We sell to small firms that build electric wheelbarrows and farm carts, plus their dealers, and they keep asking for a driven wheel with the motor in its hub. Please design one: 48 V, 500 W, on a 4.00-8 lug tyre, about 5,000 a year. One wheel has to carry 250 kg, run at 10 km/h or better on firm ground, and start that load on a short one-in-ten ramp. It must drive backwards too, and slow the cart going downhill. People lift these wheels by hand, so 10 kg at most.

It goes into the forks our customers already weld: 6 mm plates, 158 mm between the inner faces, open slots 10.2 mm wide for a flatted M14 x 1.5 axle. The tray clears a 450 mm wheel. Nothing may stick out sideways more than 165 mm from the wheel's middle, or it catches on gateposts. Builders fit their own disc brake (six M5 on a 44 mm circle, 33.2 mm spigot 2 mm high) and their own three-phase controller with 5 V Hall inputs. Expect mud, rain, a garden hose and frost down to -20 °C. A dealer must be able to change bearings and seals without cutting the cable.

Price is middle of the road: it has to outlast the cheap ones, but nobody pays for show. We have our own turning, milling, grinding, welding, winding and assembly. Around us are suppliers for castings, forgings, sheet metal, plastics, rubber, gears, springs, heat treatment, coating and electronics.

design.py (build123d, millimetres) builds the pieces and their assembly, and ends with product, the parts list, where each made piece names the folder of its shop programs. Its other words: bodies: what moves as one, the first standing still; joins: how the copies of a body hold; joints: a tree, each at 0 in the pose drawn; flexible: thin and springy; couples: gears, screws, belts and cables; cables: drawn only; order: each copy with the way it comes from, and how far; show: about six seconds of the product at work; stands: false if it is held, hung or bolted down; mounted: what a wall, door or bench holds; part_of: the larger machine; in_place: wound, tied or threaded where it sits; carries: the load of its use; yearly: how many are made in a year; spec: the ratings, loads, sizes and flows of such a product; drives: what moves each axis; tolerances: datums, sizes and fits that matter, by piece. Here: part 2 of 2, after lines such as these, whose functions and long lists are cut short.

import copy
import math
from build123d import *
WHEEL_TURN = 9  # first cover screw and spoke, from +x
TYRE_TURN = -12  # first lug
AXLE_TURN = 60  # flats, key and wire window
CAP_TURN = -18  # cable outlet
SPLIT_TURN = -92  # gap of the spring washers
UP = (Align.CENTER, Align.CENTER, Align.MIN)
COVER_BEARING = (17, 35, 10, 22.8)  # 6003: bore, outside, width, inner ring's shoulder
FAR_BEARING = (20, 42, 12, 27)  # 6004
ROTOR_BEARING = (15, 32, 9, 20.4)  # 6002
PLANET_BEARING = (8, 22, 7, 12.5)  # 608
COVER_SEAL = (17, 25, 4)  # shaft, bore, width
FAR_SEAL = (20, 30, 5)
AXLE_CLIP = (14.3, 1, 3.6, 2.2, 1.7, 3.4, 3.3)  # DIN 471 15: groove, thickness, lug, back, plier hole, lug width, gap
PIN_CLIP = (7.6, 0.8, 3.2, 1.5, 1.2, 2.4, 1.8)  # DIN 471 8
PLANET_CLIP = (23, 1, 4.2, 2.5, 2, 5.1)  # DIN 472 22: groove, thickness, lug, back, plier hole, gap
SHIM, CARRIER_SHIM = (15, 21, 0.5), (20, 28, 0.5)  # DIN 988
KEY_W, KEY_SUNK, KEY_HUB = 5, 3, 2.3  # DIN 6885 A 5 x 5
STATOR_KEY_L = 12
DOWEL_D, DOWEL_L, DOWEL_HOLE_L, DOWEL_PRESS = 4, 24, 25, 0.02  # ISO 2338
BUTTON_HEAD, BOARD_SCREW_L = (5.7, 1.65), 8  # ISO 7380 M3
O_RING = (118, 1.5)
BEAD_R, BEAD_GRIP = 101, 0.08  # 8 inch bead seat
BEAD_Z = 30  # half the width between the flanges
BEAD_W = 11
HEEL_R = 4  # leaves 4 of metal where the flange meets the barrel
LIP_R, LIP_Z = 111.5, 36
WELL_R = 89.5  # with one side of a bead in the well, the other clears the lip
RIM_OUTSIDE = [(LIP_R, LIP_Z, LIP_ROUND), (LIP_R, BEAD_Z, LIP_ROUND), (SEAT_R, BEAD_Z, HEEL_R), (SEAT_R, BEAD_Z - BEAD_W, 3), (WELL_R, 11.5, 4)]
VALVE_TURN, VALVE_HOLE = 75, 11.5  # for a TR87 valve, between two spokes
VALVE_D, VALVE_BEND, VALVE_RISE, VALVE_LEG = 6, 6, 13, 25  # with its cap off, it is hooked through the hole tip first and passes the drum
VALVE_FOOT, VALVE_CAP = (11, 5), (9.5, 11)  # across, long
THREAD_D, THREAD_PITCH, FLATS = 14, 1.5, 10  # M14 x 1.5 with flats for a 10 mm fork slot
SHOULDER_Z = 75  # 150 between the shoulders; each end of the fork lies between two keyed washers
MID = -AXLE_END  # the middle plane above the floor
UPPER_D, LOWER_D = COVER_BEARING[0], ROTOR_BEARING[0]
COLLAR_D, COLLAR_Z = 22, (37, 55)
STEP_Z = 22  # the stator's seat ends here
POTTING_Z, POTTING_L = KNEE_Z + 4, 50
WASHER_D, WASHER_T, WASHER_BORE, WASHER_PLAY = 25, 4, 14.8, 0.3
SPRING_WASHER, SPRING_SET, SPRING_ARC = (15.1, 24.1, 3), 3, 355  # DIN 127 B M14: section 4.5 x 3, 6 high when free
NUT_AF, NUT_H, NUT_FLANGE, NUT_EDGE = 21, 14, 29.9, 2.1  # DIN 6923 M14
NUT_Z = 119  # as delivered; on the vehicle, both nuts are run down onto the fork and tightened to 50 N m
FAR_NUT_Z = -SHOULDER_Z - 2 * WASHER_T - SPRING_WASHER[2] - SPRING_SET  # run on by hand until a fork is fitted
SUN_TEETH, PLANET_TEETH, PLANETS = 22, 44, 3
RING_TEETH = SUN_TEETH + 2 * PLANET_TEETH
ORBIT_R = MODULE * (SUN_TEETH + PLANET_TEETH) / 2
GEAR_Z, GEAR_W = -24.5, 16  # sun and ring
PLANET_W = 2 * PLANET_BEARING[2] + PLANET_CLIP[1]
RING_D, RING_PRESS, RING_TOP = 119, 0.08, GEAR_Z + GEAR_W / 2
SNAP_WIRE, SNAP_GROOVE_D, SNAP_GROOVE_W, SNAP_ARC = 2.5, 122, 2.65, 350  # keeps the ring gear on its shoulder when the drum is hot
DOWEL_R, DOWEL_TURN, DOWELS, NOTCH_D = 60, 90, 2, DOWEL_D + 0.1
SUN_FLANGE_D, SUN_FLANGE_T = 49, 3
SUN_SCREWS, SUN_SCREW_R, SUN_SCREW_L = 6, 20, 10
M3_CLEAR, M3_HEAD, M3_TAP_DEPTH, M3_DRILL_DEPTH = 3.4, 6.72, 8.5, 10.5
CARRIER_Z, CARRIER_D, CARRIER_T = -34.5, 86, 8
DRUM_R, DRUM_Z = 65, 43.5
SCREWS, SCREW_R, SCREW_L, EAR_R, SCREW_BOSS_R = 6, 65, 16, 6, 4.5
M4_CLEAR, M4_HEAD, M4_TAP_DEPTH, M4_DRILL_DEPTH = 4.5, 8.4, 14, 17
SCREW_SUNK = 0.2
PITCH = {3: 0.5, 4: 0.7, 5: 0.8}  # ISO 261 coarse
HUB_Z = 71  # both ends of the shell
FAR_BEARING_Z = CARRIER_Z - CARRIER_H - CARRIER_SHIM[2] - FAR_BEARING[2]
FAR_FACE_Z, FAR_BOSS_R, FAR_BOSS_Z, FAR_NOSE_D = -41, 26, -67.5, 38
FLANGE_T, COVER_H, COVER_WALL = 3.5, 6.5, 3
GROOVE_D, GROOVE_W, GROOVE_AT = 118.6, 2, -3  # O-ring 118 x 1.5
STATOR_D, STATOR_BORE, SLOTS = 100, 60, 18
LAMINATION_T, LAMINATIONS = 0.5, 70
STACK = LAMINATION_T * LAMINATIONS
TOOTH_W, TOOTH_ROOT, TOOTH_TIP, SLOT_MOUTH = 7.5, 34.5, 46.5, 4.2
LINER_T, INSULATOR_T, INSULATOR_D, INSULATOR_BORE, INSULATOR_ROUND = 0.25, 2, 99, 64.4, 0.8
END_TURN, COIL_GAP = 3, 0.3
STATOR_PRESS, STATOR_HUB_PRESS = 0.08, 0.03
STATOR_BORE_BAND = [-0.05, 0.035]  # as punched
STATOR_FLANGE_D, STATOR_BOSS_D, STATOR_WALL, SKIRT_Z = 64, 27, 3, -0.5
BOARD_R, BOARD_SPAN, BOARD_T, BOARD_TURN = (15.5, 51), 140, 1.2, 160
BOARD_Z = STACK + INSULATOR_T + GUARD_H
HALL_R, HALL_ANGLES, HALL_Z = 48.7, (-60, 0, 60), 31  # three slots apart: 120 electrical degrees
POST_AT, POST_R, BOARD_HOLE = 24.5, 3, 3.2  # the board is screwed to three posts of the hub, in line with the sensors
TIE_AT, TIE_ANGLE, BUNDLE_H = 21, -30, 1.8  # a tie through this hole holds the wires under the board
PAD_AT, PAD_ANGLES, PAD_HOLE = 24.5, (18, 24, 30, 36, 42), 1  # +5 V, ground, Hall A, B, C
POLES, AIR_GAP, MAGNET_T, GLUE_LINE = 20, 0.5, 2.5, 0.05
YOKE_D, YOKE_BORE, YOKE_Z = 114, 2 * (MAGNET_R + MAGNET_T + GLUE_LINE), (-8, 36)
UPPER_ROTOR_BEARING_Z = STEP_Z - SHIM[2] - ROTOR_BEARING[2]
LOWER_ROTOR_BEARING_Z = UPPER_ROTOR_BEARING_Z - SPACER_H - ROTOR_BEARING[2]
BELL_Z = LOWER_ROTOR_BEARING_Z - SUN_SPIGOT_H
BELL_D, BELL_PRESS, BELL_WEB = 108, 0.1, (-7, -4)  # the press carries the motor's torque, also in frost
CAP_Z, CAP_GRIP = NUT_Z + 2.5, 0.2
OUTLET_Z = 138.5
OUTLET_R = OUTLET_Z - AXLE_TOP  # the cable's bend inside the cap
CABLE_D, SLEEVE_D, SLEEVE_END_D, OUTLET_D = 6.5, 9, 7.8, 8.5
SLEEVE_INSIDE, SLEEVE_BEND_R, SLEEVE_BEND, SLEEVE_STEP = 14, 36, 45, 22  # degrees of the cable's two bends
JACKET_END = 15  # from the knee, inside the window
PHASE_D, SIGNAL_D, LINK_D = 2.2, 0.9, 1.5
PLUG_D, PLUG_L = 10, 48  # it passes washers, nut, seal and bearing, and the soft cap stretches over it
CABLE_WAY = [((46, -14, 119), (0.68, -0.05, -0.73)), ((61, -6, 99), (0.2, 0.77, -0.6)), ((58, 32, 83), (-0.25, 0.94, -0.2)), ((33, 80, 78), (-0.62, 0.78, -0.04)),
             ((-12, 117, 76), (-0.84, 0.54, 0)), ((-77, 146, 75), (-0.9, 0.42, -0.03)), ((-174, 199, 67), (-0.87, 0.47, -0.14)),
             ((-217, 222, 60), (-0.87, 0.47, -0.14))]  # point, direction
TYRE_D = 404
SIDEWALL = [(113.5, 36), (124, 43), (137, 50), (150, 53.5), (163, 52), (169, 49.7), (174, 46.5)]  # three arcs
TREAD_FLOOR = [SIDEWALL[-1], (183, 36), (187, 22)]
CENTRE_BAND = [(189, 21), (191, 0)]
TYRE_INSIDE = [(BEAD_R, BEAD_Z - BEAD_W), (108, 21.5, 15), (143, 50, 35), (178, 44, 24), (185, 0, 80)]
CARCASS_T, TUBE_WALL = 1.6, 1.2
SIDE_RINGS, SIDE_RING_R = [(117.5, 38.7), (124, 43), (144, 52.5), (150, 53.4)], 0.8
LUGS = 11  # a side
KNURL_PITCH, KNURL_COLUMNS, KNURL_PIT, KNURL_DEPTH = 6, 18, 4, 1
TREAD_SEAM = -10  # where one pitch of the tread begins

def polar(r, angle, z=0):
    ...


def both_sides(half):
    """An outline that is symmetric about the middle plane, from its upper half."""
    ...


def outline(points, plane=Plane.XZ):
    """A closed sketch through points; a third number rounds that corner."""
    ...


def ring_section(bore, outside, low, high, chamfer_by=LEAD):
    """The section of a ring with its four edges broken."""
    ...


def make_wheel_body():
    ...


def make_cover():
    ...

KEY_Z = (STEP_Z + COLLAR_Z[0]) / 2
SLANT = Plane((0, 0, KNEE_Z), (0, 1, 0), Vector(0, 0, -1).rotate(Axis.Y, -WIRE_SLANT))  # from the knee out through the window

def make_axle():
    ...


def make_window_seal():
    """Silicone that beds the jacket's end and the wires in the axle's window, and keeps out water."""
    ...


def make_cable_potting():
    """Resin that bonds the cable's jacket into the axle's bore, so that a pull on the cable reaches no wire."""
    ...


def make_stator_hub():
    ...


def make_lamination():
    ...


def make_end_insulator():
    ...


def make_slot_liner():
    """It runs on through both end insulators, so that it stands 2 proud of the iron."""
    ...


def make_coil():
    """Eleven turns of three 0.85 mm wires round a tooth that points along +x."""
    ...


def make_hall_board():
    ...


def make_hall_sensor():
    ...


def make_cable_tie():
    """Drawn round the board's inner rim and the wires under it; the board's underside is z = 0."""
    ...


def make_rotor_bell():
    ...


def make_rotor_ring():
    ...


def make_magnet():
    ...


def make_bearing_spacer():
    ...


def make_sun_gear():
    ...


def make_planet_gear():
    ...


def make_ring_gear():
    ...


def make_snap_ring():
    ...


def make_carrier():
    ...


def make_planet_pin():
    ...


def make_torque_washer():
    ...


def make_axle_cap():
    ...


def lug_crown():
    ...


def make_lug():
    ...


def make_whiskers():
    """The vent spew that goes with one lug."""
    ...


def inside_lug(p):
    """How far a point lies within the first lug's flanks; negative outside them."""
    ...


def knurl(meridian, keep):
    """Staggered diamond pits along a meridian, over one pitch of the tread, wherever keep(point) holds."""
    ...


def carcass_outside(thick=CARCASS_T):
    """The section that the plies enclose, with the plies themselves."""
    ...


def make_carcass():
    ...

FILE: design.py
def pitch_of(section):
    """A section turned through one pitch of the tread."""
    with BuildPart() as wedge:
        revolve(outline(section).rotate(Axis.Z, TREAD_SEAM), Axis.Z, 360 / LUGS)
    return wedge.part


def all_round(segment):
    """Joins copies of one pitch into a ring."""
    ends = [polar(1, TREAD_SEAM + turn + 90) for turn in (0, 360 / LUGS)]
    skin = Shell([face for face in segment.faces() if all(abs(face.center().dot(end)) > 1e-4 for end in ends)])
    return Solid(Shell([face for place in PolarLocations(0, LUGS) for face in copy.deepcopy(skin).moved(place).faces()]))


def tyre_pitch():
    pitch, lug, whiskers = 360 / LUGS, make_lug(), make_whiskers()
    heel = [TYRE_INSIDE[0], (BEAD_R, BEAD_Z - HEEL_R), (BEAD_R + HEEL_R, BEAD_Z), (LIP_R, BEAD_Z), SIDEWALL[0]]
    floor = Edge.make_three_point_arc(*[(r, 0, z) for r, z in TREAD_FLOOR])
    pits = knurl(lug_crown(), lambda p: inside_lug(p) > 0.8 * KNURL_PIT) + knurl(floor, lambda p: max(inside_lug(p), inside_lug(p.rotate(Axis.Z, -pitch))) < -0.8 * KNURL_PIT)
    with BuildSketch(Plane.XZ) as casing:
        with BuildLine():
            Polyline(*heel)
            for k in (0, 2, 4):
                ThreePointArc(*SIDEWALL[k:k + 3])
            ThreePointArc(*TREAD_FLOOR)
            Line(TREAD_FLOOR[-1], CENTRE_BAND[0])
            mirror(about=Plane.XZ)
            ThreePointArc(*both_sides(CENTRE_BAND))
            Line(*both_sides(heel[:1]))
        make_face()
        with Locations(*both_sides(SIDE_RINGS)):
            RegularPolygon(SIDE_RING_R, 4)
    room, wedge = carcass_outside(), pitch_of([(1, -MID), (TYRE_D, -MID), (TYRE_D, MID), (1, MID)])
    far = lambda shape, turn: shape.mirror(Plane.XY).rotate(Axis.Z, turn)
    with BuildPart() as segment:
        revolve(casing.sketch.rotate(Axis.Z, -2 * pitch), Axis.Z, 4 * pitch)
        for one in (lug, far(lug, pitch / 2), far(lug, -pitch / 2)):
            add(one)
        revolve(room, Axis.Z, mode=Mode.SUBTRACT)
        add(wedge, mode=Mode.INTERSECT)
        add(whiskers, clean=False)
        within = lambda pit: 0.4 < math.degrees(math.atan2(pit.center().Y, pit.center().X)) - TREAD_SEAM < pitch - 0.4
        add([pit for pit in pits + [far(pit, turn) for pit in pits for turn in (pitch / 2, -pitch / 2)] if within(pit)], mode=Mode.SUBTRACT, clean=False)
    return segment.part


def make_tyre():
    """Tread and sidewalls: the rubber that is cured onto the carcass."""
    return all_round(tyre_pitch())


def make_inner_tube():
    stem_r = WELL_R - VALVE_RISE
    skin = outline(both_sides([(WELL_R, RIM_OUTSIDE[-1][1], 4), (BEAD_R - 1, BEAD_Z - BEAD_W - 0.6), *TYRE_INSIDE[1:]]))
    with BuildPart() as tube:
        revolve(skin, Axis.Z)
        with BuildLine(Plane.XZ) as stem:
            FilletPolyline((WELL_R + 1, 0), (stem_r, 0), (stem_r, -VALVE_LEG), radius=VALVE_BEND)
        with BuildSketch(Plane.YZ.offset(WELL_R + 1)):
            Circle(VALVE_D / 2)
        sweep(path=stem.wire())
        with Locations(Plane.YZ.offset(WELL_R - VALVE_FOOT[1])):
            Cylinder(VALVE_FOOT[0] / 2, VALVE_FOOT[1] + 1, align=UP)
        with Locations((stem_r, 0, -VALVE_LEG - 3)):
            Cylinder(VALVE_CAP[0] / 2, VALVE_CAP[1], align=UP)
        revolve(offset(skin, -TUBE_WALL, mode=Mode.PRIVATE), Axis.Z, mode=Mode.SUBTRACT)
    return tube.part


def make_inner_ring(bore, outside, width, shoulder):
    with BuildPart() as ring:
        revolve(outline([(bore / 2 + 0.3, 0), (shoulder / 2, 0), (shoulder / 2, width), (bore / 2 + 0.3, width), (bore / 2, width - 0.3), (bore / 2, 0.3)]), Axis.Z)
    return ring.part


def make_outer_ring(bore, outside, width, shoulder):
    """With its balls and the two recessed seals."""
    r, land, lip = outside / 2, (outside - (shoulder - bore) / 1.5) / 2, shoulder / 2 + 0.05
    face = [(lip, 0.3), (land, 0.3), (land, 0), (r - 0.3, 0), (r, 0.3)]
    with BuildPart() as ring:
        revolve(outline([*face, *[(x, width - z) for x, z in face[::-1]]]), Axis.Z)
    return ring.part


def make_shaft_seal(shaft, bore, width):
    """The air side lies on z = 0."""
    r, h = shaft / 2, (bore - shaft) / 2
    section = [(0.93, 0), (1, 0.1), (1, 0.9), (0.93, 1), (0.76, 1), (0.72, 0.3), (0.4, 0.3), (0.4, 0.95), (0.23, 0.95), (0, 0.72), (0.18, 0.28), (0.06, 0)]
    with BuildPart() as seal:
        revolve(outline([(r + a * h, b * width) for a, b in section]), Axis.Z)
    return seal.part


def make_o_ring():
    with BuildPart() as ring:
        Torus((GROOVE_D + O_RING[1]) / 2, O_RING[1] / 2)
    return ring.part


def make_shaft_circlip(groove, thick, lug, back, hole, wide, gap):
    inner, across = groove / 2, (gap + wide) / 2
    with BuildPart() as ring:
        with BuildSketch():
            with Locations((0, 0.2 * back)):
                Circle(inner + 0.8 * back)
            with Locations((-across, -0.6 * inner), (across, -0.6 * inner)):
                Rectangle(wide, inner + lug, align=(Align.CENTER, Align.MAX))
            Circle(inner + lug, mode=Mode.INTERSECT)
            Circle(inner, mode=Mode.SUBTRACT)
            Rectangle(gap, inner + 2 * lug, align=(Align.CENTER, Align.MAX), mode=Mode.SUBTRACT)
            down = math.sqrt((inner + lug - hole) ** 2 - across**2)
            with Locations((-across, -down), (across, -down)):
                Circle(hole / 2, mode=Mode.SUBTRACT)
        extrude(amount=thick)
    return ring.part


def make_bore_circlip(groove, thick, lug, back, hole, gap):
    outer = groove / 2
    reach, across = outer - lug + hole, gap / 2 + hole
    turn = math.asin(across / reach)
    with BuildPart() as ring:
        with BuildSketch() as flat:
            Circle(outer + back)
            with Locations((0, -0.2 * back)):
                Circle(outer - 0.8 * back, mode=Mode.SUBTRACT)
            with Locations(Location((0, 0, 0), (0, 0, math.degrees(turn)))):
                with Locations((-gap / 4, -outer)):
                    Rectangle(2 * hole + gap / 2, 2 * lug)
            mirror(about=Plane.YZ)
            Circle(outer, mode=Mode.INTERSECT)
            Rectangle(gap, 2 * outer, align=(Align.CENTER, Align.MAX), mode=Mode.SUBTRACT)
            fillet(flat.vertices(), 0.2 * back)
            with Locations(*[(side * across, -reach * math.cos(turn)) for side in (-1, 1)]):
                Circle(hole / 2, mode=Mode.SUBTRACT)
        extrude(amount=thick)
    return ring.part


def make_flat_ring(bore, outside, thick):
    with BuildPart() as ring:
        Cylinder(outside / 2, thick, align=UP)
        Hole(bore / 2)
    return ring.part


def make_spring_washer():
    """Free, as sold: one end stands proud until a nut draws it flat. The gap lies on -x."""
    bore, outside, thick = SPRING_WASHER
    section = ring_section(bore, outside, 0, thick, 0.4)
    with BuildPart() as washer:
        revolve(section, Axis.Z, SPRING_ARC / 2)
        sweep(section, Edge.make_helix(SPRING_SET * 720 / SPRING_ARC, SPRING_SET, (bore + outside) / 4, lefthand=True), is_frenet=True)
    return washer.part


def make_flange_nut():
    with BuildPart() as nut:
        with BuildSketch():
            RegularPolygon(NUT_AF / 2, 6, major_radius=False)
        extrude(amount=NUT_H)
        Cone(0.475 * NUT_AF + 1.732 * NUT_H, 0.475 * NUT_AF, NUT_H, align=UP, mode=Mode.INTERSECT)
        revolve(outline([(0, 0), (NUT_FLANGE / 2, 0), (NUT_FLANGE / 2, NUT_EDGE), (NUT_AF / 2 - 0.5, NUT_EDGE + 2.2), (0, NUT_EDGE + 2.2)]), Axis.Z)
        Hole(THREAD_D / 2)
    return nut.part


def make_key(length):
    with BuildPart() as key:
        with BuildSketch():
            SlotOverall(length, KEY_W)
        extrude(amount=KEY_W)
        chamfer(key.edges().filter_by(Plane.XY), 0.3)
    return key.part


def make_dowel():
    r = DOWEL_D / 2
    with BuildPart() as dowel:
        Cylinder(r, DOWEL_L, align=UP)
        chamfer(dowel.edges().filter_by(GeomType.CIRCLE), 0.4)
    return dowel.part


def countersunk_blank(d, head, length):
    return outline([(0, 0), (head / 2, 0), (d / 2, (d - head) / 2), (d / 2, 0.1 * d - length), (0.4 * d, -length), (0, -length)])


def make_cover_screw():
    with BuildPart() as screw:
        revolve(countersunk_blank(4, M4_HEAD, SCREW_L), Axis.Z)
        for plane in (Plane.XZ, Plane.YZ):  # cross recess PH2
            extrude(outline([(-2.3, 0), (2.3, 0), (0.6, -2.5), (-0.6, -2.5)], plane), 0.45, both=True, mode=Mode.SUBTRACT)
    return screw.part


def make_sun_screw():
    with BuildPart() as screw:
        revolve(countersunk_blank(3, M3_HEAD, SUN_SCREW_L), Axis.Z)
        with BuildSketch():
            RegularPolygon(1, 6, major_radius=False)
        extrude(amount=-1.3, mode=Mode.SUBTRACT)
    return screw.part


def make_board_screw():
    across, high = BUTTON_HEAD
    with BuildPart() as screw:
        with BuildSketch(Plane.XZ):
            with BuildLine():
                rim = Polyline((1.15, high), (0, high), (0, -BOARD_SCREW_L), (1.15, -BOARD_SCREW_L), (1.5, 0.35 - BOARD_SCREW_L), (1.5, 0), (across / 2, 0), (across / 2, 0.25))
                RadiusArc(rim @ 0, rim @ 1, across / 2)
            make_face()
        revolve(axis=Axis.Z)
        with BuildSketch(Plane.XY.offset(high)):
            RegularPolygon(1, 6, major_radius=False)
        extrude(amount=-1.1, mode=Mode.SUBTRACT)
    return screw.part


def outlet_bend(start):
    """The cable's bend inside the cap, from so many degrees before the outlet, which is the origin."""
    return Edge.make_three_point_arc(*[Vector(0, 0, OUTLET_R).rotate(Axis.Y, -angle) - (0, 0, OUTLET_R) for angle in (start, start / 2, 0)])


def droop(start, end):
    """The cable outside the cap, between two angles from the outlet."""
    return Edge.make_three_point_arc(*[Vector(0, 0, SLEEVE_BEND_R).rotate(Axis.Y, angle) - (0, 0, SLEEVE_BEND_R) for angle in (start, (start + end) / 2, end)])


def make_sleeve():
    """It is doubled where it leaves the cap."""
    with BuildPart() as sleeve:
        for path, d in ((outlet_bend(SLEEVE_INSIDE), SLEEVE_D), (droop(0, SLEEVE_STEP), SLEEVE_D), (droop(SLEEVE_STEP, SLEEVE_BEND), SLEEVE_END_D)):
            with BuildSketch(Plane(path @ 0, (0, 1, 0), path % 0)):
                Circle(d / 2)
                Circle(CABLE_D / 2, mode=Mode.SUBTRACT)
            sweep(path=path)
    return sleeve.part


def make_motor_plug():
    """Nine poles, moulded onto the cable, which enters at z = 0."""
    r, floor = PLUG_D / 2, PLUG_L - 10
    with BuildPart() as plug:
        revolve(outline([(0, 0), (CABLE_D / 2 + 0.5, 0), (r, 14, 2), (r, floor - 2), (r - 0.5, floor - 2), (r - 0.5, PLUG_L), (r - 1.2, PLUG_L), (r - 1.2, floor), (0, floor)]), Axis.Z)
        with Locations((0, 0, floor)):
            with PolarLocations(2, 3):
                Cylinder(1, 8, align=UP)  # phases
            with PolarLocations(2.6, 3, 60):
                with Locations((0, -0.65), (0, 0.65)):
                    Cylinder(0.3, 7, align=UP)  # Hall supply and signals, one spare
            with Locations((1.3 - r, 0)):
                Box(0.8, 0.6, 10, align=UP)  # key
    return plug.part


def leg(body_turn, point, direction):
    """A point of a cable on the fixed body, given in a frame that is turned about the axle."""
    return ["axle", Vector(point).rotate(Axis.Z, body_turn) + (0, 0, MID), Vector(direction).normalized().rotate(Axis.Z, body_turn)]


def tooth_angle(coil):
    return (coil - 3.5) * 360 / SLOTS


def coil_end(coil, side, z, way):
    """Where a wire meets the inner face of a coil's end turn; way is 1 going in and -1 coming out."""
    return leg(AXLE_TURN + tooth_angle(coil), (TOOTH_ROOT + LINER_T, side * 3.3, z), (way, 0, 0))


def round_the_hub(r, z, start, end):
    count = math.ceil((end - start) / 30)
    return [leg(AXLE_TURN + start + (end - start) * k / count, (r, 0, z), (0, 1, 0)) for k in range(count + 1)]


def down_the_slant(length, r=0, angle=0):
    """So far from the knee, for a core at that place in the cable's section; 90 degrees is underneath."""
    return leg(AXLE_TURN, SLANT.from_local_coords(polar(r, -angle, length)), SLANT.z_dir)


def jacket():
    """From the window up the axle, out through the cap and on to the plug."""
    knee = leg(AXLE_TURN, SLANT.origin, SLANT.z_dir - (0, 0, 1))
    in_axle = [down_the_slant(JACKET_END), down_the_slant(4), knee, *[leg(AXLE_TURN, (0, 0, z), (0, 0, -1)) for z in (POTTING_Z, POTTING_Z + POTTING_L)]]
    arcs = ((outlet_bend(90), (0, 0.5)), (droop(0, SLEEVE_BEND), (0, 0.25, 0.5, 0.75, 1)))
    return [*[[body, point, -way] for body, point, way in in_axle], *[leg(CAP_TURN, arc @ t + (OUTLET_R, 0, OUTLET_Z), arc % t) for arc, shares in arcs for t in shares], *[leg(0, *way) for way in CABLE_WAY]]


def link(first, second, r):
    """Sleeved winding wire from one coil to another, in a lane on the hub's flange; its ends hop over the other lanes."""
    low, start, end = COLLAR_Z[0] + LINK_D / 2, tooth_angle(first), tooth_angle(second)
    hop = lambda angle, way: leg(AXLE_TURN + angle, ((r + TOOTH_ROOT) / 2 - 1, 0, low + LINK_D), (way, 0.7, 0))
    return [coil_end(first, 1, low + LINK_D, -1), hop(start + 8, -1), *round_the_hub(r, low, start + 22, end - 22), hop(end - 8, 1), coil_end(second, -1, low + LINK_D, 1)]


def wiring():
    """The cable and the wires inside it."""
    wire = lambda d, finish, *through: {"d": d, "finish": finish, "through": list(through)}
    turn_z, phase_r, signal_r = STACK + INSULATOR_T + END_TURN / 2 + 0.3, 1.3, 2.1
    wires = [wire(CABLE_D, "#e2561e plastic", *jacket())]
    phases = [("yellow", 0, 150, [((15, -3, 41.5), (1, -0.6, -0.3)), ((17, -15, 40.5), (-0.3, -1, 0)), ((11, -25, 40), (-0.2, -1, -0.1))]),
              ("green", 3, -90, [((17, -1, 42.8), (1, -0.2, -0.15)), ((27, -6.5, 40.5), (1, -0.4, -0.25))]),
              ("blue", 6, 30, [((15, 2.5, 42), (1, 0.4, -0.2)), ((20.5, 13, 42), (0.1, 1, 0)), ((21.5, 20, 40.8), (0.4, 1, -0.3))])]
    for colour, coil, angle, way in phases:
        wires.append(wire(PHASE_D, f"{colour} plastic", down_the_slant(JACKET_END, phase_r, angle), *[leg(AXLE_TURN, *point) for point in way], coil_end(coil, -1, turn_z, 1)))
    signals = [("red", -43), ("black", -17), ("yellow", 77), ("green", 103), ("blue", 210)]
    for k, (colour, angle) in enumerate(signals):
        r, z, pad = TIE_AT - 2.2 - k * SIGNAL_D / 2, BOARD_Z - SIGNAL_D * (0.5 + (k + 1) % 2), BOARD_TURN + PAD_ANGLES[k]
        wires.append(wire(SIGNAL_D, f"{colour} plastic", down_the_slant(JACKET_END, signal_r, angle), leg(AXLE_TURN, (r - 4.5, 1.8, z + 0.3), (1, 0.6, -0.6)), *round_the_hub(r, z, 35, pad - 24),
                          leg(AXLE_TURN + pad, (PAD_AT - 3, 0, BOARD_Z - 3), (1, 0, 0)), leg(AXLE_TURN + pad, (PAD_AT, 0, BOARD_Z), (0, 0, 1))))
    for coil in range(SLOTS):
        if coil % 3 < 2:  # on to the next tooth of the same phase
            wires.append(wire(LINK_D, "copper", *[leg(AXLE_TURN + tooth_angle(coil) + 180 / SLOTS, (41, y, STACK + INSULATOR_T), (0, 1, 0)) for y in (-0.6, 0.6)]))
    lanes = [STATOR_FLANGE_D / 2 - 0.5 - k * LINK_D for k in range(3)]
    wires += [wire(LINK_D, "copper", *link(3 * phase + 2, 3 * phase + 9, lanes[phase])) for phase in range(3)]  # across to each phase's second group
    wires += [wire(LINK_D, "copper", *link(first, first + 3, lanes[0])) for first in (11, 14)]  # star point
    return wires


def at(z, turn=0, r=0):
    """A place at height z, turned about the axle, r from it."""
    return Pos(0, 0, MID + z) * Rot(0, 0, turn) * Pos(r, 0, 0)


FLIP = Rot(180, 0, 0)
RING_TURN = WHEEL_TURN + DOWEL_TURN
SUN_TURN = AXLE_TURN - (RING_TURN - AXLE_TURN) * RING_TEETH / SUN_TEETH
ORBITS = [AXLE_TURN + k * 360 / PLANETS for k in range(PLANETS)]
PLANET_PLACES = [at(GEAR_Z, orbit, ORBIT_R) * Rot(0, 0, (180 + (RING_TURN - orbit) * RING_TEETH) / PLANET_TEETH) for orbit in ORBITS]
PLANET_BEARING_PLACES = [at(GEAR_Z + z, orbit, ORBIT_R) for orbit in ORBITS for z in (-PLANET_W / 2, PLANET_CLIP[1] / 2)]
ROTOR_BEARING_PLACES = [at(UPPER_ROTOR_BEARING_Z), at(LOWER_ROTOR_BEARING_Z)]
WASHER_Z = [SHOULDER_Z, SHOULDER_Z + WASHER_T, -SHOULDER_Z - WASHER_T, -SHOULDER_Z - 2 * WASHER_T]

if __name__ == "__main__":
    lamination, insulator, liner, coil, sensor = make_lamination(), make_end_insulator(), make_slot_liner(), make_coil(), make_hall_sensor()
    magnet, sun_screw, cover_screw, dowel = make_magnet(), make_sun_screw(), make_cover_screw(), make_dowel()
    planet, pin, washer, spring_washer, nut = make_planet_gear(), make_planet_pin(), make_torque_washer(), make_spring_washer(), make_flange_nut()
    pin_clip, planet_clip, board_screw = make_shaft_circlip(*PIN_CLIP), make_bore_circlip(*PLANET_CLIP), make_board_screw()
    rotor_inner, rotor_outer = make_inner_ring(*ROTOR_BEARING), make_outer_ring(*ROTOR_BEARING)
    planet_inner, planet_outer = make_inner_ring(*PLANET_BEARING), make_outer_ring(*PLANET_BEARING)
    assembly = Compound(children=[
        at(0, AXLE_TURN) * make_axle(),  # Axle-1
        at(0, AXLE_TURN) * make_window_seal(),  # Window seal-1
        at(POTTING_Z) * make_cable_potting(),  # Cable potting-1
        at(KEY_Z, AXLE_TURN, UPPER_D / 2 - KEY_SUNK) * Rot(0, 90, 0) * make_key(STATOR_KEY_L),  # Stator key-1
        at(0, AXLE_TURN) * make_stator_hub(),  # Stator hub-1
        *[at(k * LAMINATION_T, AXLE_TURN) * lamination for k in range(LAMINATIONS)],  # Lamination
        at(STACK, AXLE_TURN) * insulator,  # End insulator-1
        at(0, AXLE_TURN) * FLIP * insulator,  # End insulator-2
        *[at(-INSULATOR_T, AXLE_TURN + k * 360 / SLOTS) * liner for k in range(SLOTS)],  # Slot liner
        *[at(STACK / 2, AXLE_TURN + tooth_angle(k)) * coil for k in range(SLOTS)],  # Coil
        at(BOARD_Z, AXLE_TURN + BOARD_TURN) * make_hall_board(),  # Hall board-1
        *[at(HALL_Z, AXLE_TURN + BOARD_TURN + angle, HALL_R) * sensor for angle in HALL_ANGLES],  # Hall sensor
        *[at(BOARD_Z + BOARD_T, AXLE_TURN + BOARD_TURN + angle, POST_AT) * board_screw for angle in HALL_ANGLES],  # Board screw
        at(BOARD_Z, AXLE_TURN + BOARD_TURN + TIE_ANGLE) * make_cable_tie(),  # Cable tie-1
        at(STEP_Z - SHIM[2]) * make_flat_ring(*SHIM),  # Shim-1
        at(FAR_BEARING_Z + FAR_BEARING[2]) * make_flat_ring(*CARRIER_SHIM),  # Carrier shim-1
        at(BELL_Z, SUN_TURN) * make_rotor_bell(),  # Rotor bell-1
        at(0, SUN_TURN) * make_rotor_ring(),  # Rotor ring-1
        *[at(0, SUN_TURN + k * 360 / POLES) * magnet for k in range(POLES)],  # Magnet
        *[place * rotor_inner for place in ROTOR_BEARING_PLACES],  # Rotor bearing inner
        *[place * rotor_outer for place in ROTOR_BEARING_PLACES],  # Rotor bearing outer
        at(LOWER_ROTOR_BEARING_Z + ROTOR_BEARING[2]) * make_bearing_spacer(),  # Bearing spacer-1
        at(LOWER_ROTOR_BEARING_Z - AXLE_CLIP[1]) * make_shaft_circlip(*AXLE_CLIP),  # Axle circlip-1
        at(BELL_Z, SUN_TURN) * make_sun_gear(),  # Sun gear-1
        *[at(BELL_Z - SUN_FLANGE_T, SUN_TURN + k * 360 / SUN_SCREWS, SUN_SCREW_R) * FLIP * sun_screw for k in range(SUN_SCREWS)],  # Sun screw
        at(CARRIER_Z, AXLE_TURN) * make_carrier(),  # Carrier-1
        *[at(CARRIER_Z, orbit, ORBIT_R) * pin for orbit in ORBITS],  # Planet pin
        *[place * planet for place in PLANET_PLACES],  # Planet gear
        *[place * Pos(0, 0, -PLANET_CLIP[1] / 2) * planet_clip for place in PLANET_PLACES],  # Planet circlip
        *[place * planet_inner for place in PLANET_BEARING_PLACES],  # Planet bearing inner
        *[place * planet_outer for place in PLANET_BEARING_PLACES],  # Planet bearing outer
        *[at(GEAR_Z + PLANET_W / 2, orbit, ORBIT_R) * pin_clip for orbit in ORBITS],  # Pin circlip
        at(0, WHEEL_TURN) * make_wheel_body(),  # Wheel body-1
        at(GEAR_Z, RING_TURN) * make_ring_gear(),  # Ring gear-1
        at(RING_TOP + SNAP_WIRE / 2) * make_snap_ring(),  # Snap ring-1
        *[at(FAR_FACE_Z, RING_TURN + k * 360 / DOWELS, DOWEL_R) * dowel for k in range(DOWELS)],  # Dowel
        at(FAR_BEARING_Z) * make_inner_ring(*FAR_BEARING),  # Far bearing inner-1
        at(FAR_BEARING_Z) * make_outer_ring(*FAR_BEARING),  # Far bearing outer-1
        at(-HUB_Z) * make_shaft_seal(*FAR_SEAL),  # Far seal-1
        at(DRUM_Z, WHEEL_TURN) * make_cover(),  # Cover-1
        at(DRUM_Z + GROOVE_AT) * make_o_ring(),  # Cover O-ring-1
        at(COLLAR_Z[1]) * make_inner_ring(*COVER_BEARING),  # Cover bearing inner-1
        at(COLLAR_Z[1]) * make_outer_ring(*COVER_BEARING),  # Cover bearing outer-1
        at(HUB_Z) * FLIP * make_shaft_seal(*COVER_SEAL),  # Cover seal-1
        *[at(DRUM_Z + FLANGE_T - SCREW_SUNK, WHEEL_TURN + k * 360 / SCREWS, SCREW_R) * cover_screw for k in range(SCREWS)],  # Cover screw
        at(0, WHEEL_TURN + VALVE_TURN) * make_inner_tube(),  # Inner tube-1
        at(0, TYRE_TURN) * make_carcass(),  # Carcass-1
        at(0, TYRE_TURN) * make_tyre(),  # Tyre-1
        *[at(z, AXLE_TURN) * washer for z in WASHER_Z],  # Torque washer
        *[at(z, SPLIT_TURN + 180) * spring_washer for z in (SHOULDER_Z + 2 * WASHER_T, FAR_NUT_Z)],  # Spring washer
        at(NUT_Z, CAP_TURN) * nut,  # Axle nut-1
        at(FAR_NUT_Z) * FLIP * nut,  # Axle nut-2
        at(CAP_Z, CAP_TURN) * make_axle_cap(),  # Axle cap-1
        at(OUTLET_Z, CAP_TURN, OUTLET_R) * make_sleeve(),  # Cable sleeve-1
        Plane(Vector(CABLE_WAY[-1][0]) + (0, 0, MID), z_dir=CABLE_WAY[-1][1]).location * make_motor_plug(),  # Motor plug-1
    ])


def copies(name, count, first=1):
    return [f"{name}-{k}" for k in range(first, first + count)]


def bearing(name, number):
    return {f"{name} bearing {ring}": {"bought": f"BEARING {number}"} for ring in ("inner", "outer")}


def rings(name, k=1):
    return [f"{name} bearing inner-{k}", f"{name} bearing outer-{k}"]


def put(names, way, travel):
    """A step along the axle: way 1 comes from above, -1 from below."""
    return {"put": [names] if isinstance(names, str) else names, "from": [0, 0, way], "travel": travel}


def sideways(names, turn, travel):
    return {"put": names, "from": polar(1, turn), "travel": travel}


def planet_steps(k):
    return [{"put": [f"Planet gear-{k}"]}, put(f"Planet circlip-{k}", 1, 12), put(rings("Planet", 2 * k - 1), -1, 10), put(rings("Planet", 2 * k), 1, 10)]


EACH_PLANET = range(1, PLANETS + 1)
product = {
    "name": "Geared hub motor wheel, 48 V 500 W, with 4.00-8 lug tyre",
    "yearly": 5000,
    "pieces": {
        "Wheel body": {"folder": "wheel_body", "material": "aluminium A380", "finish": "black paint", "inside": "aluminium"},  # only the turned faces are bright: the rim's barrel stays black
        "Cover": {"folder": "cover", "material": "aluminium A380", "finish": "aluminium"},
        "Axle": {"folder": "axle", "material": "alloy steel 42CrMo4", "finish": "blackened steel"},
        "Stator hub": {"folder": "stator_hub", "material": "aluminium A380", "finish": "aluminium"},
        "Lamination": {"folder": "lamination", "material": "electrical steel M400-50A", "finish": "steel"},
        "End insulator": {"folder": "end_insulator", "material": "PA6-GF30 V0", "finish": "#e8e0c8 plastic"},
        "Hall board": {"folder": "hall_board", "material": "FR4", "finish": "green"},
        "Rotor bell": {"folder": "rotor_bell", "material": "aluminium A380", "finish": "aluminium"},
        "Rotor ring": {"folder": "rotor_ring", "material": "mild steel S235", "finish": "zinc steel"},
        "Bearing spacer": {"folder": "bearing_spacer", "material": "mild steel S235", "finish": "steel"},
        "Sun gear": {"folder": "sun_gear", "material": "case-hardening steel 16MnCr5", "finish": "steel"},
        "Planet gear": {"folder": "planet_gear", "material": "case-hardening steel 16MnCr5", "finish": "steel"},
        "Planet pin": {"folder": "planet_pin", "material": "alloy steel 42CrMo4", "finish": "steel"},
        "Carrier": {"folder": "carrier", "material": "alloy steel 42CrMo4", "finish": "blackened steel"},
        "Ring gear": {"folder": "ring_gear", "material": "alloy steel 42CrMo4", "finish": "steel"},
        "Snap ring": {"folder": "snap_ring", "material": "spring steel", "finish": "blackened spring steel", "flexible": True},
        "Torque washer": {"folder": "torque_washer", "material": "steel C45", "finish": "zinc steel"},
        "Axle cap": {"folder": "axle_cap", "material": "TPE", "finish": "black rubber"},
        "Tyre": {"folder": "tyre", "material": "rubber NR", "finish": "black rubber"},
        "Carcass": {"bought": "rubberised nylon tyre cord fabric 1260D/2, two bias plies, with 0.96 mm bead wire", "material": "nylon cord fabric in rubber", "finish": "black rubber", "grams": 560, "flexible": True},
        "Inner tube": {"bought": "inner tube 4.00-8 with bent valve TR87", "material": "butyl rubber", "finish": "black rubber", "grams": 370, "flexible": True},
        "Coil": {"bought": "enamelled copper wire 3 x 0.85 mm, class H, 11 turns, motor winding 48 V 500 W", "material": "copper", "finish": "copper", "grams": 20},
        "Slot liner": {"bought": "aramid paper slot liner 0.25 mm", "material": "aramid paper", "finish": "#f0ead8 plastic", "grams": 0.3, "flexible": True},
        "Magnet": {"bought": "NdFeB arc magnet N38SH, 16.6 x 35 x 2.5, nickel plated", "material": "NdFeB", "finish": "nickel", "grams": 10.6},
        "Hall sensor": {"bought": "latching Hall sensor SS41F, TO-92S, 5 V", "material": "epoxy", "finish": "black plastic", "grams": 0.1},
        # All have two seals; those that are pressed into aluminium have C3 play
        **bearing("Cover", 6003), **bearing("Far", 6004), **bearing("Rotor", 6002), **bearing("Planet", 608),
        "Cover seal": {"bought": "rotary shaft seal 17 x 25 x 4, nbr", "material": "rubber NBR", "finish": "black rubber", "grams": 2},
        "Far seal": {"bought": "rotary shaft seal 20 x 30 x 5, nbr", "material": "rubber NBR", "finish": "black rubber", "grams": 4},
        "Window seal": {"bought": "neutral-cure silicone sealant", "material": "silicone", "finish": "#e8e8e4 rubber", "grams": 0.4},
        "Cable potting": {"bought": "two-part polyurethane potting resin, Shore A 80", "material": "polyurethane rubber", "finish": "black rubber", "grams": 0.3},
        "Cover O-ring": {"bought": "ORING 118x1.5"},
        "Axle circlip": {"bought": "shaft circlip DIN 471 15 x 1, groove 14.3 x 1.1", "material": "spring steel", "finish": "blackened spring steel", "flexible": True, "grams": 0.7},
        "Pin circlip": {"bought": "shaft circlip DIN 471 8 x 0.8, groove 7.6 x 0.9", "material": "spring steel", "finish": "blackened spring steel", "flexible": True, "grams": 0.2},
        "Planet circlip": {"bought": "bore circlip DIN 472 22 x 1, groove 23 x 1.1", "material": "spring steel", "finish": "blackened spring steel", "flexible": True, "grams": 1.1},
        "Shim": {"bought": "shim ring 15 x 21 x 0.5, steel, DIN 988", "material": "steel", "finish": "bright steel", "grams": 0.7},
        "Carrier shim": {"bought": "shim ring 20 x 28 x 0.5, steel, DIN 988", "material": "steel", "finish": "bright steel", "grams": 1.2},
        "Stator key": {"bought": "parallel key DIN6885 A 5 x 5 x 12, steel C45", "material": "steel C45", "finish": "bright steel", "grams": 2.1},
        "Dowel": {"bought": f"ISO2338 {DOWEL_D}x{DOWEL_L}"},
        "Sun screw": {"bought": f"ISO10642 M3x{SUN_SCREW_L}"},
        "Board screw": {"bought": f"ISO7380 M3x{BOARD_SCREW_L}"},
        "Cable tie": {"bought": "cable tie 2.5 x 100, heat-stabilised nylon, 80 N", "material": "pa66", "finish": "black plastic", "grams": 0.3},

        "Cover screw": {"bought": f"countersunk screw ISO 7046 M4 x {SCREW_L}, cross recess, 8.8", "material": "steel, class 8.8", "finish": "zinc steel", "grams": 1.8,
                        "threads": [{"male": True, "d": 4, "pitch": PITCH[4], "from": [0, 0, (4 - M4_HEAD) / 2], "to": [0, 0, -SCREW_L]}]},
        "Spring washer": {"bought": "split spring washer DIN 127 B for M14, outside 24.1, section 4.5 x 3, free height 6", "material": "spring steel", "finish": "zinc steel", "grams": 6},
        "Axle nut": {"bought": "flange nut M14 x 1.5, class 8, zinc plated, DIN 6923", "material": "steel, class 8", "finish": "zinc steel", "grams": 33,
                     "threads": [{"male": False, "d": THREAD_D, "pitch": THREAD_PITCH, "from": [0, 0, 0], "to": [0, 0, NUT_H]}]},
        "Cable sleeve": {"bought": "adhesive-lined heat-shrink sleeve 12/4, 30 long", "material": "polyolefin rubber", "finish": "black rubber", "grams": 1, "flexible": True},
        "Motor plug": {"bought": "slim waterproof 9-pole motor plug, moulded on a ready-made lead, keyed, 3 x 40 A and 6 signals, 60 V", "material": "PVC", "finish": "black plastic", "grams": 7},
    },
    "bodies": {
        "axle": ["Axle-1"],
        "wheel": ["Wheel body-1", "Ring gear-1", "Snap ring-1", *copies("Dowel", DOWELS), "Far bearing outer-1", "Far seal-1", "Cover-1", "Cover O-ring-1", "Cover bearing outer-1", "Cover seal-1",
                  *copies("Cover screw", SCREWS), "Inner tube-1", "Carcass-1", "Tyre-1"],
        "rotor": ["Rotor bell-1", "Rotor ring-1", *copies("Magnet", POLES), *copies("Rotor bearing outer", 2), "Bearing spacer-1", "Sun gear-1", *copies("Sun screw", SUN_SCREWS)],
        **{f"planet {k}": [f"Planet gear-{k}", f"Planet circlip-{k}", *copies("Planet bearing outer", 2, 2 * k - 1)] for k in EACH_PLANET},
    },
    "joins": [
        ["Window seal-1", "Axle-1", "glue"], ["Cable potting-1", "Axle-1", "glue"],
        *[[name, "Axle-1", "press"] for name in ["Stator hub-1", "Stator key-1"]],
        ["Carrier-1", "Axle-1", "glue"],  # the flats carry the torque; retaining compound takes up their play and keeps water out of the sleeve
        *[[name, "Stator hub-1", "press"] for name in copies("Lamination", LAMINATIONS)],  # the interlocked stack is warmed to 180 C and shrunk on the chilled hub
        ["End insulator-1", f"Lamination-{LAMINATIONS}", "glue"], ["End insulator-2", "Lamination-1", "glue"],  # by the winding's varnish
        *[[name, "End insulator-1", "tie"] for name in copies("Coil", SLOTS)],  # each is wound round its tooth and both insulators, and varnished
        *[[name, "Lamination-1", "glue"] for name in copies("Slot liner", SLOTS)],  # the varnish bonds each to the whole stack
        ["Cable tie-1", "Hall board-1", "tie"],
        # Push fits on h6 journals, which come off by hand
        *[[name, "Axle-1", "press"] for name in ["Cover bearing inner-1", *copies("Rotor bearing inner", 2)]], ["Far bearing inner-1", "Carrier-1", "press"],
        # The washers lie loose until the nuts clamp them with the fork, which belongs to the vehicle
        ["Torque washer-1", "Axle-1", "rests"], ["Torque washer-2", "Torque washer-1", "rests"], ["Spring washer-1", "Torque washer-2", "rests"], ["Spring washer-2", "Axle nut-2", "rests"],
        *[[name, "Hall board-1", "solder"] for name in copies("Hall sensor", len(HALL_ANGLES))],  # their heads are also bedded in epoxy in the slots' mouths
        ["Rotor ring-1", "Rotor bell-1", "press"],  # with retaining compound
        *[[name, "Rotor ring-1", "glue"] for name in copies("Magnet", POLES)],
        *[[name, "Rotor bell-1", "press"] for name in copies("Rotor bearing outer", 2)],
        *[[f"Planet pin-{k}", "Carrier-1", "press"] for k in EACH_PLANET],
        *[[name, f"Planet gear-{k}", "press"] for k in EACH_PLANET for name in copies("Planet bearing outer", 2, 2 * k - 1)],
        *[[name, "Wheel body-1", "press"] for name in ["Ring gear-1", *copies("Dowel", DOWELS), "Far bearing outer-1", "Far seal-1"]],  # retaining compound locks and seals the dowels
        ["Cover bearing outer-1", "Cover-1", "press"], ["Cover seal-1", "Cover-1", "press"],
        ["Tyre-1", "Carcass-1", "overmould"], ["Tyre-1", "Wheel body-1", "press"],  # the tube's air, 2.5 bar, holds the beads on their seats and flanges
        ["Axle cap-1", "Axle nut-1", "press"], ["Cable sleeve-1", "Axle cap-1", "press"],
    ],
    # Steel on aluminium: these bands keep both fits tight down to -20 C
    "tolerances": {
        "Rotor bell": {"features": [{"at": [(BELL_D + BELL_PRESS) / 2, 0, 0], "size": "js7"}]},
        "Rotor ring": {"features": [{"at": [BELL_D / 2, 0, YOKE_Z[0] / 2], "size": "JS7"}]},  # before plating
        "Stator hub": {"features": [{"at": [-(STATOR_BORE + STATOR_PRESS) / 2, 0, STACK / 2], "size": "js7"}]},
        "Lamination": {"features": [{"at": [-STATOR_BORE / 2, 0, LAMINATION_T / 2], "size": STATOR_BORE_BAND}]},
    },
    "joints": [
        {"name": "wheel", "type": "hinge", "on": "axle", "moves": "wheel", "at": [0, 0, MID], "axis": [0, 0, 1]},
        {"name": "rotor", "type": "hinge", "on": "axle", "moves": "rotor", "at": [0, 0, MID + LOWER_ROTOR_BEARING_Z + ROTOR_BEARING[2]], "axis": [0, 0, 1]},
        *[{"name": f"planet {k}", "type": "hinge", "on": "axle", "moves": f"planet {k}", "at": polar(ORBIT_R, ORBITS[k - 1], MID + GEAR_Z), "axis": [0, 0, 1]} for k in EACH_PLANET],
    ],
    "couples": [
        *[{"follows": f"planet {k}", "drive": "wheel", "ratio": RING_TEETH / PLANET_TEETH, "between": [f"Planet gear-{k}", "Ring gear-1"]} for k in EACH_PLANET],
        {"follows": "rotor", "drive": "planet 1", "ratio": -PLANET_TEETH / SUN_TEETH, "between": ["Sun gear-1", "Planet gear-1"]},
    ],
    # 500 W is the rated torque at 160 rpm, and 220 rpm is the speed without load; more than the rated torque is for starts and short ramps
    "drives": [{"joint": "wheel", "by": ["Coil-1", "Magnet-1"], "rated": 30, "peak": 80, "speed": 220 * 6, "brake": False}],
    # Battery, fuse, main switch, brake switch and controller belong to the vehicle; every rail comes in by the motor plug.
    # 48 V, 30 A at most from the battery; the controller's bridge gives the phases 15 A at rated torque, and 40 A for seconds at peak.
    # Three 2 mm2 wires (yellow, green, blue) lead them to coils 1, 4 and 7; six coils a phase lie in series, in star.
    # 5 V, 30 mA, from the controller: red and black wires to the Hall board, which feeds the three sensors.
    # Hall A, B, C, open collector with pull-ups on the board: thin yellow, green and blue wires to the controller's inputs.
    "cables": wiring(),
    "order": [
        {"put": ["Axle-1"]},
        sideways(["Stator key-1"], AXLE_TURN, 10),
        {"group": "stack", "steps": [{"put": ["Lamination-1"]}, *[put(name, 1, 2) for name in copies("Lamination", LAMINATIONS - 1, 2)]]},  # in the stamping die
        {"group": "stator", "steps": [
            {"put": ["Stator hub-1"]}, put("@stack", -1, STACK + 2), put("End insulator-1", 1, 12), put("End insulator-2", -1, 10), put(copies("Slot liner", SLOTS), 1, STACK + 10),
            {"put": copies("Coil", SLOTS), "in_place": "wound"}]},
        put("@stator", -1, 150),
        # The lead's stripped end is fed down the axle until its jacket shows in the window, then potted and joined; what follows on this side passes over its plug
        put("Motor plug-1", 1, 20), {"put": ["Window seal-1", "Cable potting-1"], "in_place": "poured"},
        {"group": "board", "steps": [{"put": ["Hall board-1"]}, put(copies("Hall sensor", len(HALL_ANGLES)), -1, 15), {"put": ["Cable tie-1"], "in_place": "tied"}]},  # a jig sets the sensors' depth
        put("@board", 1, 100), put(copies("Board screw", len(HALL_ANGLES)), 1, 12), put("Shim-1", -1, 135),  # the screws with threadlocker
        {"group": "rotor", "steps": [
            {"put": ["Rotor bell-1"]}, put("Rotor ring-1", 1, 40), *[put(copies("Magnet", POLES)[pole::2], 1, 40) for pole in (0, 1)],
            put(rings("Rotor", 1), -1, 35), put("Bearing spacer-1", -1, 25), put(rings("Rotor", 2), -1, 20)]},
        put("@rotor", -1, 150), put("Axle circlip-1", -1, 110), put("Sun gear-1", -1, 110), put(copies("Sun screw", SUN_SCREWS), -1, 15),  # with threadlocker
        *[{"group": f"planet {k}", "steps": planet_steps(k)} for k in EACH_PLANET],
        {"group": "carrier", "steps": [
            {"put": ["Carrier-1"]}, put(copies("Planet pin", PLANETS), 1, 10), *[put(f"@planet {k}", 1, 20) for k in EACH_PLANET], put(copies("Pin circlip", PLANETS), 1, 5)]},
        put("@carrier", -1, 100), put("Carrier shim-1", -1, 60),  # picked from 0.1 mm steps to leave the shell 0.1 of end play; drawn at its nominal size
        {"group": "shell", "steps": [
            {"put": ["Wheel body-1"]}, put(rings("Far"), 1, 110), put(copies("Dowel", DOWELS), -1, 28), put("Ring gear-1", 1, 80), put("Snap ring-1", 1, 65)]},
        put("@shell", -1, 160),  # with 25 g of gear grease on the teeth
        {"group": "cover", "steps": [{"put": ["Cover-1"]}, put(rings("Cover"), -1, 30), put("Cover O-ring-1", -1, 8)]},
        put("@cover", 1, 100), put(copies("Cover screw", SCREWS), 1, 20),  # crosswise, with threadlocker
        put("Cover seal-1", 1, 70), put("Far seal-1", -1, 50),
        {"group": "tyre", "steps": [{"put": ["Carcass-1"]}, put("Tyre-1", 1, 125), put("Inner tube-1", 1, 125)]},
        put("@tyre", -1, 180),
        put("Torque washer-1", 1, 60), put("Torque washer-2", 1, 60), put("Spring washer-1", 1, 55), put("Axle nut-1", 1, 15),
        put("Torque washer-3", -1, 40), put("Torque washer-4", -1, 35), put("Spring washer-2", -1, 30), put("Axle nut-2", -1, 25),
        put("Axle cap-1", 1, 20), sideways(["Cable sleeve-1"], CAP_TURN, 10),
    ],
    "show": [{"move": {"wheel": 90}, "seconds": 1.5}, {"move": {"wheel": 450}, "seconds": 3, "steady": True}, {"move": {"wheel": 360}, "seconds": 1.5}],
    "stands": False,
    "mounted": ["Axle-1"],
    "part_of": "electric wheelbarrow",
    "carries": [{"on": ["Wheel body-1"], "newtons": 2450, "way": polar(1, AXLE_TURN + 90)}],  # 250 kg, which reaches the rim through the tyre and its air
    "spec": {"grams": 8500, "size": [TYRE_D, TYRE_D, None], "volts": 48, "watts": 500, "mates": [["Axle-1", "M14x1.5"], ["Cover-1", "PCD 44"]]},
}
